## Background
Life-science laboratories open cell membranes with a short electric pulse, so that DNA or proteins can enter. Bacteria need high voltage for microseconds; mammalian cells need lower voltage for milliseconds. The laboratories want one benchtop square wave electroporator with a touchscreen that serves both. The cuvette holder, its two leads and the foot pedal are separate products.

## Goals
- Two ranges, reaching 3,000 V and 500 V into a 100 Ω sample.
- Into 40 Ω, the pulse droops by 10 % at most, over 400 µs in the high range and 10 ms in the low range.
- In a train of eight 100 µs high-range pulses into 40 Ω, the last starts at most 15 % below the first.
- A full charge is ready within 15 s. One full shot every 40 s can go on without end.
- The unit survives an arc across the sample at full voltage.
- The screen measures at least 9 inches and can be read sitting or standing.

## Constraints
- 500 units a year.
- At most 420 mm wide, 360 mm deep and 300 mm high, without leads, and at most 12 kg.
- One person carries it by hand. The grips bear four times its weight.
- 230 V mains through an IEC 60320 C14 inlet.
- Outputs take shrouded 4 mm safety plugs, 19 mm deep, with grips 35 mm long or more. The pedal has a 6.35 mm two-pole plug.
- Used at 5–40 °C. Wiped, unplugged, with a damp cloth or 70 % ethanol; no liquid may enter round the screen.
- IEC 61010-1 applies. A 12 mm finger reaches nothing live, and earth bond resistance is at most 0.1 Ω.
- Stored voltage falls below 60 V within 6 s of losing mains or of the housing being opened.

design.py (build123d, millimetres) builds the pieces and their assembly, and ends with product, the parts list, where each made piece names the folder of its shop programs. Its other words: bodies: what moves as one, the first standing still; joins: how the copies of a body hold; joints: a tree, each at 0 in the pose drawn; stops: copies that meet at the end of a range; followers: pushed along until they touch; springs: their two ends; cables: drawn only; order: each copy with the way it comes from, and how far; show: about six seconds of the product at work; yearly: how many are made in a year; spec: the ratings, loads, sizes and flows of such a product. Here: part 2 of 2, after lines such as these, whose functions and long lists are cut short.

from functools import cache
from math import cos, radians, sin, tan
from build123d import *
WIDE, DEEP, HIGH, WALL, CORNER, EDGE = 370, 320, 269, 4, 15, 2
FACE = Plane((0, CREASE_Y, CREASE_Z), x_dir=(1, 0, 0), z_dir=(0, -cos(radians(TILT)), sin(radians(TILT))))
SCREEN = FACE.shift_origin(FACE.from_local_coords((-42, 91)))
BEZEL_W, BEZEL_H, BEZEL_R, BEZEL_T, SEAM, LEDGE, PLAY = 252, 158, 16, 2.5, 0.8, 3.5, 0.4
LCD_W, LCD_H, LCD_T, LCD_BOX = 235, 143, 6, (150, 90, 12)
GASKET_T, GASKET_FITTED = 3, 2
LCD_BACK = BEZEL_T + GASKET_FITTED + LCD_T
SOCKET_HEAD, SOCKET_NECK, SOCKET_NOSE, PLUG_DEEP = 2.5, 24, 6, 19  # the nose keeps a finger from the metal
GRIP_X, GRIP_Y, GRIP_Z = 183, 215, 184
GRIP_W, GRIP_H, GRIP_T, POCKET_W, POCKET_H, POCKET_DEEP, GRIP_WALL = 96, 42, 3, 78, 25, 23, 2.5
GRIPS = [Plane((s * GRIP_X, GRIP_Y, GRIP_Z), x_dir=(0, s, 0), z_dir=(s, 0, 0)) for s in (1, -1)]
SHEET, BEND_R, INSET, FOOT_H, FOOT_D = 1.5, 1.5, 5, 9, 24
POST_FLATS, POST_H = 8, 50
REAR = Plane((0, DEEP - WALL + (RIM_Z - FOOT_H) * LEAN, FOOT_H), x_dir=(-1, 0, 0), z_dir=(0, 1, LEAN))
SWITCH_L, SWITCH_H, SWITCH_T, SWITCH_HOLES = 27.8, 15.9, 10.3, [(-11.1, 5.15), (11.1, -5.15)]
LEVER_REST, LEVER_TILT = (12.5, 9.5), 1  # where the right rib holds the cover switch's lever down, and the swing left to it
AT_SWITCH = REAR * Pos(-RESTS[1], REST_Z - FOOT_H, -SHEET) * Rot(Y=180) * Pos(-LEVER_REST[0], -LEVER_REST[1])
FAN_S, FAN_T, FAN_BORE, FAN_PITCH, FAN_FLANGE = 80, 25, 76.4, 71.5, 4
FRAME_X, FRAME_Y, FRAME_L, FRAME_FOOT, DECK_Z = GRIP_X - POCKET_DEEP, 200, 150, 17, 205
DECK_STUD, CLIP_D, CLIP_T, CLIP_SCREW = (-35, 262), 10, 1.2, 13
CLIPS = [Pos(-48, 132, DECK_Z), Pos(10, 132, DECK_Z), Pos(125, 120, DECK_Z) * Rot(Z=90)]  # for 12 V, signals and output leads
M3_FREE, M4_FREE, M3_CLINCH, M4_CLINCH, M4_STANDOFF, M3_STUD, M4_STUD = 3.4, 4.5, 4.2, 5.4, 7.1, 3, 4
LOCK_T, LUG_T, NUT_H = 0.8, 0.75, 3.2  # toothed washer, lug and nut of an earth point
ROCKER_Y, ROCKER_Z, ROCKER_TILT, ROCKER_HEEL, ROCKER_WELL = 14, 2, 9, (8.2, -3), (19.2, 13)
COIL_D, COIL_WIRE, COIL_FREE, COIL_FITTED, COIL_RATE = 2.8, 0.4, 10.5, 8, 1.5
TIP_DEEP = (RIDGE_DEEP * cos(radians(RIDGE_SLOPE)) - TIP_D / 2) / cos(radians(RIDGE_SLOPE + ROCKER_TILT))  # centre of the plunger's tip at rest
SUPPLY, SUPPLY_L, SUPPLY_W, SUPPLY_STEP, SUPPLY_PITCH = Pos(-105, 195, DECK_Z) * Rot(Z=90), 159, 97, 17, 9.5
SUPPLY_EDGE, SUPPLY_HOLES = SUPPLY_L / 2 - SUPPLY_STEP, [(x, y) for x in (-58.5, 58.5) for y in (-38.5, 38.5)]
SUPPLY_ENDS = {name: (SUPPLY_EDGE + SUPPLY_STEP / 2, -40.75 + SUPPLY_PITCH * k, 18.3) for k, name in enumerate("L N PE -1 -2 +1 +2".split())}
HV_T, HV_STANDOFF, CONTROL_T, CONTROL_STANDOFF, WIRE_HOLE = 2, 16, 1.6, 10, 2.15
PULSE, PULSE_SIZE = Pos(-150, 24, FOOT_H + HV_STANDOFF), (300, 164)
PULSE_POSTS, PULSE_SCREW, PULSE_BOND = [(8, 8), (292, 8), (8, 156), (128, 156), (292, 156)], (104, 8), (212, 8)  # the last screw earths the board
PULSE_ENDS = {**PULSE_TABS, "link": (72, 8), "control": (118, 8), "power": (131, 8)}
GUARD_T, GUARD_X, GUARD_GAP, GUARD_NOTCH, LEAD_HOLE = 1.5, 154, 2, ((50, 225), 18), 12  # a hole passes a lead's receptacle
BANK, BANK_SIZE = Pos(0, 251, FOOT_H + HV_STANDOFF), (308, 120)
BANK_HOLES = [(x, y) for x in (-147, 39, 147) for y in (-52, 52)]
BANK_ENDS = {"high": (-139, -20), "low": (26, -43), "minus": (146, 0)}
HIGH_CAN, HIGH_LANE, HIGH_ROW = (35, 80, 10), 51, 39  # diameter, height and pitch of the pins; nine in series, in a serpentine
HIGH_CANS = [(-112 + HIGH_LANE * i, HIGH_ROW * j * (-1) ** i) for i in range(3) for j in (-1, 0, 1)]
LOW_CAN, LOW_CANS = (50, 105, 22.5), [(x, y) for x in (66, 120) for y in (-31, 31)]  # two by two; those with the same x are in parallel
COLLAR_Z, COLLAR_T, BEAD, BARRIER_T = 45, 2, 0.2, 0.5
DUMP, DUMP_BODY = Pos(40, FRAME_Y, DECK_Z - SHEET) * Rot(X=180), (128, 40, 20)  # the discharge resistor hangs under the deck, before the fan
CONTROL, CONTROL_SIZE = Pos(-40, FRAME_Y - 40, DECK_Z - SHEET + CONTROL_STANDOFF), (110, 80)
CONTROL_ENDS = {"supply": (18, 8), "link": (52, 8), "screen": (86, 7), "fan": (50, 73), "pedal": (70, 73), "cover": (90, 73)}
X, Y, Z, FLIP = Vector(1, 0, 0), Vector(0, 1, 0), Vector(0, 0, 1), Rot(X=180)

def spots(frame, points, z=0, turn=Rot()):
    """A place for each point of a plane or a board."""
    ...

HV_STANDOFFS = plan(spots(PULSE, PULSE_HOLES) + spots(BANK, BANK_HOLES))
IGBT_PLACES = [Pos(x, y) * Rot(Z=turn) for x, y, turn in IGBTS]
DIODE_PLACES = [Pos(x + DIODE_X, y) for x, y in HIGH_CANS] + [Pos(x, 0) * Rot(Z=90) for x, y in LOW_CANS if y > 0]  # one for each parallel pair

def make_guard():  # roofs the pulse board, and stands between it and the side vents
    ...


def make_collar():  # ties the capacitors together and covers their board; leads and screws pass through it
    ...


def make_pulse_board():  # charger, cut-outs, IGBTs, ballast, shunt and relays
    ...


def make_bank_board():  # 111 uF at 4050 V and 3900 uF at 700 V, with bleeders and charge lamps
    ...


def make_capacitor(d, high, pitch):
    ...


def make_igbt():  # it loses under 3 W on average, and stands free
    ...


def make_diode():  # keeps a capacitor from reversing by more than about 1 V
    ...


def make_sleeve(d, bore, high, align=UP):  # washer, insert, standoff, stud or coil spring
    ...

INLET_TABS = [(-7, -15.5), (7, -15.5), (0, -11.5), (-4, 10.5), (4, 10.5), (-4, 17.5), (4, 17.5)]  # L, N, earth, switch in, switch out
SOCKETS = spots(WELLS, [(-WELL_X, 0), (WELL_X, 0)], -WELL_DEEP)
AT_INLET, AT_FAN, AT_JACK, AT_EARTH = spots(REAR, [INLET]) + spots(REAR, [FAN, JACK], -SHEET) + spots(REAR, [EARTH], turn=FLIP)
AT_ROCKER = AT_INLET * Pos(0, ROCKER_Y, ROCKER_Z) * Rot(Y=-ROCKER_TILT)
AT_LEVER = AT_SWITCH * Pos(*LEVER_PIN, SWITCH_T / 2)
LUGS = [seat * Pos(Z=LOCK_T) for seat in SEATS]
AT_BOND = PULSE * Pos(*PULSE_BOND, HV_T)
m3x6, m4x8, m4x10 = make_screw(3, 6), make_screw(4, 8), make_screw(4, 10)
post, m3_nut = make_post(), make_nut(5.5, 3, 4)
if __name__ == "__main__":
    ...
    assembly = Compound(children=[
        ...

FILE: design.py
        *[place * make_sleeve(M4_STANDOFF, 4, HV_STANDOFF) for place in spots(Pos(), HV_STANDOFFS, FOOT_H)],  # Floor standoff
        PULSE * make_pulse_board(),  # Pulse board-1
        PULSE * Pos(*PULSE_SCREW, HV_T) * m4x8,  # Pulse screw-1
        AT_BOND * Pos(Z=LOCK_T) * m4x8,  # Earth screw-1
        *[PULSE * Pos(Z=HV_T) * place * make_igbt() for place in IGBT_PLACES],  # IGBT
        *[place * post for place in spots(PULSE, PULSE_POSTS, HV_T)],  # Guard post
        make_guard(),  # Guard-1
        *[place * m4x8 for place in spots(PULSE, PULSE_POSTS, HV_T + POST_H + GUARD_T)],  # Guard screw
        BANK * make_bank_board(),  # Bank board-1
        *[place * make_capacitor(*HIGH_CAN) for place in spots(BANK, HIGH_CANS, HV_T)],  # High-range capacitor
        *[place * make_capacitor(*LOW_CAN) for place in spots(BANK, LOW_CANS, HV_T)],  # Low-range capacitor
        *[BANK * Pos(Z=HV_T) * place * make_diode() for place in DIODE_PLACES],  # Capacitor diode
        BANK * Pos(Z=HV_T + COLLAR_Z) * make_collar(),  # Capacitor collar-1
        *[place * m4x8 for place in spots(BANK, BANK_HOLES, HV_T)],  # Bank screw
    ])


def made(folder, material, finish):
    return {"folder": folder, "material": material, "finish": finish}


def unit(name, material, finish, grams, **more):
    return {"bought": name, "material": material, "finish": finish, "grams": grams, **more}


def thread(male, d, pitch, start, end, x=0, y=0):
    return {"male": male, "d": d, "pitch": pitch, "from": [x, y, start], "to": [x, y, end]}


def copies(name, count, first=1):
    return [f"{name}-{k}" for k in range(first, first + count)]


def joined(name, count, to, how):
    return [[copy, to, how] for copy in copies(name, count)]


def put(names, way=None, travel=30):
    """One step of assembly: the copies come from that way."""
    names = [names] if isinstance(names, str) else names
    return {"put": names, "from": list(way), "travel": travel} if way is not None else {"put": names}


def lowered(name, lift):
    """Comes down clear of what stands on the rear panel, and is then moved back over its place."""
    return {"put": [name], "path": [[0, 0, lift], [0, -30, 0], [0, 0, DECK_Z]]}


def group(name, *steps):
    return {"group": name, "steps": list(steps)}


def at(place, *point):
    return list((place * Pos(*point)).position)


def cable(d, colour, *through):
    """Points and headings in turn."""
    return {"d": d, "finish": f"{colour} plastic", "through": [["case", list(p), list(Vector(w).normalized())] for p, w in zip(through[::2], through[1::2])]}


def wiring():
    tab = [at(AT_INLET, x, y, -31) for x, y in INLET_TABS]
    lug = [(at(place, 16, 0, 1.65), Plane(place).x_dir) for place in LUGS]
    supply = {name: at(SUPPLY, x + 3, y, z) for name, (x, y, z) in SUPPLY_ENDS.items()}
    roof = PULSE.position.Z + HV_T + POST_H

    def clipped(clip, x, z, way=-1):
        """Through a clip, off its middle by x and z."""
        heading = way * Plane(clip).y_dir
        return [item for y in (-6, 6) for item in (at(clip, x, way * y, CLIP_D / 2 + CLIP_T + z), heading)]

    def pole(board, name, k=0.5, pitch=5.08, y=0, z=0):
        """A wire's place on a board; k is 0 or 1 for the outer poles of a connector."""
        place, ends, thick = board
        return at(place, ends[name][0] + (k - 0.5) * pitch, ends[name][1] + y, thick + z)

    pulse, bank, control = (PULSE, PULSE_ENDS, HV_T), (BANK, BANK_ENDS, HV_T), (CONTROL, CONTROL_ENDS, CONTROL_T)
    cables = [cable(2.4, "green", *lug[0], (-88, 288, 134), -X, (-104, 272, 144), Z - X, tab[2], Y),  # earth: inlet, case, frame, supply
              cable(2.4, "green", *lug[1], (-42, 298, 214), X - Y, lug[2][0], -lug[2][1]),
              cable(2.4, "green", *lug[3], (-70, 292, 216), -X, supply["PE"], -Y)]
    for k, (colour, name) in enumerate((("brown", "L"), ("blue", "N"))):  # inlet and fuse, switch, supply
        cables += [cable(2.4, colour, tab[k], -Y, (tab[k][0], 268, 157), Z, tab[3 + k], Y),
                   cable(2.4, colour, tab[5 + k], Z, (-96 - 6 * k, 296, 205), Z, (supply[name][0], 285, 223), -Y, supply[name], -Y)]
    for k, (colour, name, x) in enumerate((("red", "+1", -2), ("black", "-2", 2))):  # 12 V, 1.5 mm2: supply, pulse board, control board
        power, feed = pole(pulse, "power", 1 - k, y=-4.5, z=5), pole(pulse, "control", 1 - k, y=-4.5, z=5)
        cables += [cable(3, colour, supply[name], Y, (-85, 290 - 4 * k, 246), X, (-48 + x, 250, 225), -Y - Z, *clipped(CLIPS[0], x, -2), (-35 + x, 95, 150), -Z,
                         (power[0], 55, roof + 10), -Y, (power[0], 17, 45), -Z, power, Y),
                   cable(3, colour, pole(control, "supply", k, y=-4.5, z=5), -Y, *clipped(CLIPS[0], x, 2), (-45 + x, 90, 150), -Z,
                         (feed[0], 55, roof + 10), -Y, (feed[0], 17, 45), -Z, feed, Y),
                   cable(1.4, colour, at(AT_FAN, 2 * k, FAN_S / 2, 2 - FAN_T), Z, (5, 270, 236), -Y, pole(control, "fan", k, 2.5, z=6), -Z),
                   cable(1.4, colour, at(AT_JACK, 0, 6 - 12 * k, -30), -Y, (85 + 3 * k, 281, 200), Z, (50, 262, 236), -X - Y, pole(control, "pedal", k, 2, z=6), -Z)]
    for k, (start, way, via) in enumerate((((-9, -15, SWITCH_T / 2), -Z, (100, 292, 190)), ((21, -1.5, SWITCH_T / 2), X, (140, 288, 212)))):  # cover switch
        cables += [cable(1.4, "yellow", at(AT_SWITCH, *start), way, via, Z - X - Y, (75, 258 + 3 * k, 232), -X - Y, pole(control, "cover", k, 5, z=6), -Z)]
    link = pole(pulse, "link", z=8)
    cables += [cable(5, "grey", pole(control, "link", z=8), Z, (12, 155, 236), -Y, *clipped(CLIPS[1], -2.3, 0), (-5, 85, 140), -Z, (-60, 55, roof + 10), -X - Y,
                     (*link[:2], roof - 5), -Z, link, -Z)]  # a flat ribbon of twenty cores

    def tab_lead(name):
        """Down through the guard to a locking receptacle."""
        end = pole(pulse, name, z=8)
        return (*end[:2], roof + 3), -Z, end, -Z

    for name, colour, *via in (("high", "red", (-136, 192, 96), X - 2 * Y), ("low", "orange", (5, 165, 90), -X - Y),
                               ("minus", "black", (151, 220, 92), -Y, (148, 110, 90), -Y)):  # silicone, 10 kV
        cables += [cable(4, colour, pole(bank, name), Z, (*pole(bank, name)[:2], roof), Z, *via, *tab_lead(name))]
    for name, y, *via in (("high 2", 12, (-56, 184, 163), -Z), ("dump", -12, (-95, 195, 170), -X - Y - Z)):  # the discharge resistor's own leads
        cables += [cable(4, "white", at(DUMP, -DUMP_BODY[0] / 2, y, DUMP_BODY[2] / 2), -X, *via, *tab_lead(name))]
    # The loops between clips and cover let it lie on its right side by the base while it is plugged in; shut, they hang above the guard
    cables += [cable(4, "grey", pole(control, "screen", z=6), Z, (35, 155, 236), -X - Y, *clipped(CLIPS[1], 2.6, 0), (15, 112, 160), -Z, (-40, 125, 100), -X,
                     (-120, 125, 125), Z, (-40, 118, 160), X, at(SCREEN, 50, 0, -LCD_BACK - LCD_BOX[2]), OUT)]
    for name, socket, x in zip(("red", "black"), SOCKETS, (-2.2, 2.2)):
        y = CLIPS[2].position.Y + x
        cables += [cable(4, name, at(socket, 0, 0, -SOCKET_NECK - 7), Y, (socket.position.X - 20, y - 12, 105), -X, (30 - 4 * x, y, 120), Z,
                         *clipped(CLIPS[2], x, 0), (148, y - 3, 185), -Z, *tab_lead(name))]
    return cables


def act(name, grip, point, curve, by, **more):
    return {"act": name, "grip": grip, "at": point, "hold": "Cover-1", "by": by, "from": curve[0][0], "to": curve[-1][0], "curve": curve,
            "source": "estimated from usual values", **more}


OUT, BACK = FACE.z_dir, REAR.z_dir
WHITE, RED = "#eef0f6", "#c4202b"
SOCKET_NAME = "4 mm high-voltage safety socket, 5 kV, hole 12.2 mm"
INLET_NAME = f"IEC appliance inlet with switch and fuse, C14, 10 A, screwed; rocker 5 N, on a compression spring of {COIL_RATE} N/mm, free length {COIL_FREE}"
FAN_NAME, JACK_NAME = "axial fan 80 x 80 x 25, 12 V, 64 m3/h", "6.35 mm two-pole panel jack with nut"
SUPPLY_NAME, SWITCH_NAME = "enclosed power supply 12 V 150 W, 12.5 A, 159 x 97 x 30", "lever microswitch V3, lever 26 mm, 5 A 250 V"
CAPACITORS = copies("High-range capacitor", 9) + copies("Low-range capacitor", 4)
STANDARD = {
    "ISO7045 M3x4": ["Supply screw"], "ISO7045 M3x6": ["Control screw"], "ISO4762 M3x6": ["Bezel screw"], "ISO10642 M3x12": ["Inlet screw"],
    "ISO7045 M4x6": ["Frame screw"], "ISO7045 M4x8": ["Handle screw", "Foot screw", "Front screw", "Pulse screw", "Earth screw", "Guard screw", "Bank screw", "Clip screw"],
    "ISO7045 M4x10": ["Rear screw"], "ISO7045 M4x12": ["Fan screw"], "ISO10511 M3": ["Inlet nut", "Switch nut"],
    "CLINCH M4": ["Handle nut", "Foot nut", "Frame nut", "Rear nut", "Clip nut"], "ISO4032 M4": ["Earth nut", "Resistor nut"], "ISO10511 M4": ["Fan nut"],
    "INSERT M3x5": ["Bezel insert"], "INSERT M4x8": ["Cover insert"], "ISO7089 M3": ["Supply washer"],
    "STUD M4x15": ["Earth stud", "Resistor stud"], "STUD M3x18": ["Switch stud"], "STANDOFF M3x10": ["Deck standoff"], "STANDOFF M4x16": ["Floor standoff"],
}

product = {
    "name": "Square wave electroporator",
    "yearly": 500,
    "pieces": {
        "Cover": made("cover", "ABS V0", f"{WHITE} paint"),
        "Bezel": made("bezel", "ABS V0", f"{RED} plastic"),
        "Handle": made("handle", "ABS V0", f"{RED} plastic"),
        "Socket block": made("socket_block", "ABS V0", f"{WHITE} plastic"),
        "Red ring": made("ring", "ABS V0", f"{RED} plastic"),
        "Black ring": made("ring", "ABS V0", "black plastic"),
        "Notice panel": made("notice_panel", "PC", "#dfe2e9 plastic"),  # printed "Danger, 3,000 V. Use only cuvette holders whose lid breaks both leads"
        "Gasket": made("gasket", "foam", "black foam"),  # soft closed-cell EPDM, self-adhesive
        "Screen clamp": made("screen_clamp", "galvanised steel DX51D", "zinc steel"),
        "Floor": made("floor", "steel DC01", f"{RED} paint"),
        "Skirt": made("skirt", "steel DC01", f"{RED} paint"),
        "Frame": made("frame", "galvanised steel DX51D", "zinc steel"),
        "Barrier": made("barrier", "PC V0", "black plastic"),
        "Capacitor collar": made("collar", "PC V0", "clear"),
        "Guard": made("guard", "PC V0", "clear"),
        "Pulse board": made("pulse_board", "FR4", "green"),  # this and the bank board are of a tracking-resistant grade, CTI 600
        "Bank board": made("bank_board", "FR4", "green"),
        "Control board": made("control_board", "FR4", "green"),
        "Touchscreen": unit("10.1 inch backlit touchscreen display module, serial, 12 V 5 W", "glass", "#9dbad3 plastic", 480),
        "Red socket": unit(SOCKET_NAME, "pa6", "#8c1820 plastic", 2, threads=[thread(True, 12, 1, -SOCKET_NECK, 0)]),
        "Black socket": unit(SOCKET_NAME, "pa6", "black plastic", 2, threads=[thread(True, 12, 1, -SOCKET_NECK, 0)]),
        "Socket contact": unit(SOCKET_NAME, "brass", "nickel", 1.5),
        "Socket nut": unit(SOCKET_NAME, "brass", "nickel", 1.5, threads=[thread(False, 12, 1, 0, 3)]),
        "Handle sleeve": unit("knurled steel sleeve 9 x 6, 2.6 long", "mild steel", "zinc steel", 0.7),
        "Foot": unit("rubber foot 24 x 9, screw hole M4, 12 kg", "rubber", "black rubber", 5),  # its screw bears on a moulded-in steel washer
        "Mains inlet": unit(INLET_NAME, "pa6", "black plastic", 28),  # its drawer holds a 5 x 20 fuse, T3.15 A, in the live pole
        "Rocker": unit(INLET_NAME, "pc", "red plastic", 1.5),
        "Rocker spring": unit(INLET_NAME, "spring steel", "steel", 0.1),
        "Rocker plunger": unit(INLET_NAME, "pbt", "white plastic", 0.08),
        "Cover switch": unit(SWITCH_NAME, "pbt", "black plastic", 6.1),
        "Switch lever": unit(SWITCH_NAME, "stainless steel 304", "stainless steel", 0.62),
        "Earth washer": unit("toothed lock washer M4, DIN 6798 A", "spring steel", "zinc steel", 0.2),
        "Earth lug": unit("insulated ring lug M4 for 1 mm2 wire", "copper", "tin", 0.6),
        "Fan": unit(FAN_NAME, "pbt", "black plastic", 44),
        "Fan rotor": unit(FAN_NAME, "pbt", "dark grey plastic", 30),
        "Pedal jack": unit(JACK_NAME, "pa6", "black plastic", 7, threads=[thread(True, 9.5, 0.794, 0, 8)]),
        "Jack nut": unit(JACK_NAME, "brass", "nickel", 1.2, threads=[thread(False, 9.5, 0.794, 0, 2)]),
        "Power supply": unit(SUPPLY_NAME, "aluminium", "aluminium", 480, threads=[thread(False, 3, 0.5, 0, 3, x, y) for x, y in SUPPLY_HOLES]),
        "Terminal cover": unit(SUPPLY_NAME, "pc", "clear", 1.5),
        "Cable clip": unit("nylon P-clip 10 mm, 10 wide, M4, black", "pa6", "black plastic", 0.9),
        "High-range capacitor": unit("snap-in pulse electrolytic capacitor 1000 uF 450 V, 10 %, in sets matched to 1 %, 35 x 80", "aluminium", "dark blue plastic", 100),
        "Low-range capacitor": unit("snap-in pulse electrolytic capacitor 3900 uF 350 V, 10 %, in sets matched to 1 %, 50 x 105", "aluminium", "dark blue plastic", 270),
        "Discharge resistor": unit("aluminium-housed pulse resistor 500 ohm, 100 W, 1000 J, 5 kV, with silicone leads, 165 x 40 x 20", "aluminium", "aluminium", 250),
        "Capacitor diode": unit("rectifier diode 1N5408, 1000 V, 3 A, surge 200 A", "epoxy", "black plastic", 1.1),
        "IGBT": unit("IGBT 4500 V, 400 A pulsed, high-voltage TO-264 with an insulated back", "epoxy", "black plastic", 10),
        **{name: unit("hexagon spacer post M4 x 50, male-female, 8 across flats", "brass", "brass", 23,
                      threads=[thread(True, 4, 0.7, -8, 0), thread(False, 4, 0.7, POST_H - 8, POST_H)]) for name in ("Cover post", "Guard post")},
        **{name: unit("large or penny washer ISO7093 M4, 12 x 1, zinc steel", "mild steel", "zinc steel", 0.8) for name in ("Handle washer", "Front washer", "Rear washer", "Clip washer")},
        **{name: {"bought": size} for size, names in STANDARD.items() for name in names},
    },
    "bodies": {"case": [], "rocker": ["Rocker-1"], "plunger": ["Rocker plunger-1"], "rotor": ["Fan rotor-1"], "flap": ["Terminal cover-1"], "lever": ["Switch lever-1"]},
    "joins": [
        ["Skirt-1", "Floor-1", "weld"],  # stitched from inside
        *joined("Foot nut", 4, "Floor-1", "press"), *joined("Rear nut", 4, "Floor-1", "press"),
        *joined("Floor standoff", 13, "Floor-1", "press"), ["Earth stud-1", "Floor-1", "press"], *joined("Switch stud", 2, "Floor-1", "press"),
        *joined("Frame nut", 4, "Frame-1", "press"), *joined("Handle nut", 4, "Frame-1", "press"), *joined("Deck standoff", 4, "Frame-1", "press"),
        ["Earth stud-2", "Frame-1", "press"], *joined("Clip nut", 3, "Frame-1", "press"), *joined("Resistor stud", 2, "Frame-1", "press"),
        *joined("Bezel insert", 4, "Bezel-1", "press"), *joined("Cover insert", 2, "Cover-1", "press"),  # knurled, and melted in
        *[[name, f"Handle-{k // 2 + 1}", "press"] for k, name in enumerate(copies("Handle sleeve", 4))],  # likewise
        ["Socket block-1", "Cover-1", "glue"],  # solvent cement, ABS on ABS
        ["Notice panel-1", "Cover-1", "glue"], ["Gasket-1", "Bezel-1", "glue"], ["Barrier-1", "Floor-1", "glue"],
        ["Bezel-1", "Cover-1", "glue"],  # a bead of silicone seals the seam, and holds the long sides against the gasket
        ["Red ring-1", "Socket block-1", "glue"], ["Black ring-1", "Socket block-1", "glue"],
        *joined("IGBT", 2, "Pulse board-1", "solder"), *joined("Capacitor diode", 11, "Bank board-1", "solder"),
        *[[name, "Bank board-1", "solder"] for name in CAPACITORS], *[[name, "Capacitor collar-1", "glue"] for name in CAPACITORS],  # a bead of silicone round each
    ],
    "joints": [
        {"name": "power", "type": "hinge", "on": "case", "moves": "rocker", "at": at(AT_ROCKER, 0, 0, 0), "axis": list(REAR.y_dir), "range": [0, 2 * ROCKER_TILT]},
        {"name": "click", "type": "slide", "on": "rocker", "moves": "plunger", "at": at(AT_ROCKER, 0, 0, -TIP_DEEP), "axis": list(Plane(AT_ROCKER).z_dir), "range": [0, 1]},
        {"name": "fan", "type": "hinge", "on": "case", "moves": "rotor", "at": at(AT_FAN, 0, 0, 0), "axis": list(BACK)},
        {"name": "terminals", "type": "hinge", "on": "case", "moves": "flap", "at": at(SUPPLY, SUPPLY_EDGE + 0.3, 0, 29.5), "axis": [1, 0, 0], "range": [0, 95]},
        {"name": "interlock", "type": "hinge", "on": "case", "moves": "lever", "at": at(AT_LEVER, 0, 0, 0), "axis": list(BACK), "range": [0, LEVER_TILT]},
    ],
    "stops": [{"joint": "power", "at": end, "between": ["Rocker-1", "Mains inlet-1"]} for end in (0, 2 * ROCKER_TILT)],
    "followers": [{"joint": "click", "between": ["Rocker plunger-1", "Mains inlet-1"], "toward": -1}],
    "springs": [{"copy": "Rocker spring-1", "from": ["rocker", at(AT_ROCKER, 0, 0, 0)], "to": ["plunger", at(AT_ROCKER, 0, 0, -COIL_FITTED)]}],
    "order": [
        put("Floor-1"), put(copies("Foot nut", 4), Z), put(copies("Floor standoff", 13), -Z), put(copies("Rear nut", 4), -BACK),
        put(["Earth stud-1", *copies("Switch stud", 2)], BACK), put("Skirt-1", -Y, 330), lowered("Barrier-1", 70), put(copies("Foot", 4), -Z), put(copies("Foot screw", 4), -Z),
        put(["Fan-1", "Fan rotor-1"], -BACK), put(copies("Fan screw", 4), BACK),
        *[{"put": copies("Fan nut", 2, first), "path": [list(-8 * BACK), list(10 * way), [0, 0, 120]]} for first, way in ((1, X), (3, -X))],
        group("bank", put("Bank board-1"), put(copies("Capacitor diode", 11), Z), put(CAPACITORS, Z), put("Capacitor collar-1", Z, 70)), lowered("@bank", 8), put(copies("Bank screw", 6), Z, 120),
        group("pulse", put("Pulse board-1"), put(copies("IGBT", 2), Z, 50)),
        put("@pulse", Z, 220), put(["Pulse screw-1", "Earth washer-5"], Z, 60), put("Earth screw-1", Z, 60), put(copies("Guard post", 5), Z, 60),
        put("Guard-1", Z, 220), put(copies("Guard screw", 5), Z, 60),
        put(["Mains inlet-1", "Rocker-1", "Rocker spring-1", "Rocker plunger-1"], BACK, 50), put(copies("Inlet screw", 2), BACK), put(copies("Inlet nut", 2), -BACK),
        *[put(f"Earth {name}-{k}", -BACK) for k in (1, 2) for name in ("washer", "lug", "nut")], put("Pedal jack-1", -BACK), put("Jack nut-1", BACK),
        put(["Cover switch-1", "Switch lever-1"], -BACK), put(copies("Switch nut", 2), -BACK),
        group("deck", put("Frame-1"), put(copies("Frame nut", 4), Z), put(copies("Handle nut", 2), -X), put(copies("Handle nut", 2, 3), X),
              put(copies("Deck standoff", 4) + ["Earth stud-2"] + copies("Clip nut", 3), -Z), put(copies("Resistor stud", 2), Z),
              put("Discharge resistor-1", -Z), put(copies("Earth washer", 2, 6), -Z), put(copies("Resistor nut", 2), -Z),
              *[put(f"Earth {name}-{k}", Z) for k in (3, 4) for name in ("washer", "lug", "nut")],
              put(["Power supply-1", "Terminal cover-1"], Z), put(copies("Supply washer", 4), -Z), put(copies("Supply screw", 4), -Z),
              put("Control board-1", Z), put(copies("Control screw", 4), Z), *[put(copies(name, 3), Z) for name in ("Cable clip", "Clip washer", "Clip screw")]),
        put("@deck", Z, 220), put(copies("Frame screw", 4), -Z),
        group("outputs", put("Socket block-1"), put(["Red ring-1", "Black ring-1"], OUT), put(["Red socket-1", "Socket contact-1"], -Y, 60),
              put(["Black socket-1", "Socket contact-2"], -Y, 60), put(copies("Socket nut", 2), Y)),
        group("bezel", put("Bezel-1"), put(copies("Bezel insert", 4), -OUT), put("Gasket-1", -OUT)),
        group("cover", put("Cover-1"), put(copies("Cover insert", 2), -Z, 60), put("@outputs", -Y, 70), put("Notice panel-1", OUT), put("@bezel", OUT),
              put("Touchscreen-1", -OUT), put(copies("Screen clamp", 2), -OUT), put(copies("Bezel screw", 4), -OUT), put(copies("Cover post", 2), -Z, 60)),
        put("@cover", Z, 260), put(copies("Rear washer", 4), BACK), put(copies("Rear screw", 4), BACK), put(copies("Front washer", 2), -Z), put(copies("Front screw", 2), -Z),
        group("right", put("Handle-1"), put(copies("Handle sleeve", 2), -X)), group("left", put("Handle-2"), put(copies("Handle sleeve", 2, 3), X)),
        put("@right", X), put("@left", -X), *[put(copies(name, 2, first), way, 40) for name in ("Handle washer", "Handle screw") for first, way in ((1, X), (3, -X))],
    ],
    "cables": wiring(),
    "spec": {
        "size": [2 * (GRIP_X + GRIP_T), 324, HIGH], "grams": 10000, "volts": 230, "watts": 150, "range_c": [5, 40], "meets": ["water", "ethanol"],
        "mates": [["Socket contact-1", "4 mm socket"]],
        "loads": [{"on": name, "newtons": 200, "way": [0, 0, 1]} for name in copies("Handle", 2)],  # four times the weight, shared
        "acts": [
            act("lift", "Handle-1", at(GRIPS[0], 0, POCKET_H / 2, -10), [[0, 0], [1, 98], [100, 98]], ["its weight"], mate="bench", hold="Handle-2", source="worked"),
            act("lead in", "Red socket-1", at(SOCKETS[0], 0, 0, 0), [[0, 0], [6, 1], [9, 16], [12, 11], [18, 12], [19, 25]], ["the plug's contact spring"], mate="4 mm plug"),
            act("pedal plug in", "Pedal jack-1", at(AT_JACK, 0, 0, 8), [[0, 0], [22, 2], [27, 14], [30, 4], [31, 20]], ["bought latch"], mate="6.35 mm plug"),  # the jack's tip spring
            act("cord in", "Mains inlet-1", at(AT_INLET, 0, -13.5, 3), [[0, 0], [5, 3], [8, 30], [15, 25], [16, 45]], ["the connector's contact springs"], mate="C13 connector"),
            act("key press", "Rocker-1", at(AT_ROCKER, 7, 0, 2.9), [[0, 0], [0.5, 4.8], [7.5, 4.1], [9, 1.1], [10.5, -1.6], [17.5, -2.3], [18, 4.1]],
                ["Rocker spring-1", ["Rocker plunger-1", "Mains inlet-1"]], joint="power", source="worked"),
            act("tap screen", "Touchscreen-1", at(SCREEN, 0, 0, -BEZEL_T - GASKET_FITTED), [[0, 0], [0.1, 1.5]], ["the glass"], mate="finger"),
            act("lead out", "Red socket-1", at(SOCKETS[0], 0, 0, 0), [[19, 14], [18, 11], [9, 10], [6, 1], [0, 0]], ["the plug's contact spring"], mate="4 mm plug"),
        ],
    },
    "show": [{"move": {"power": 2 * ROCKER_TILT}, "seconds": 1}, {"light": True, "seconds": 1}, {"move": {"fan": 2880}, "seconds": 4, "steady": True}],
}
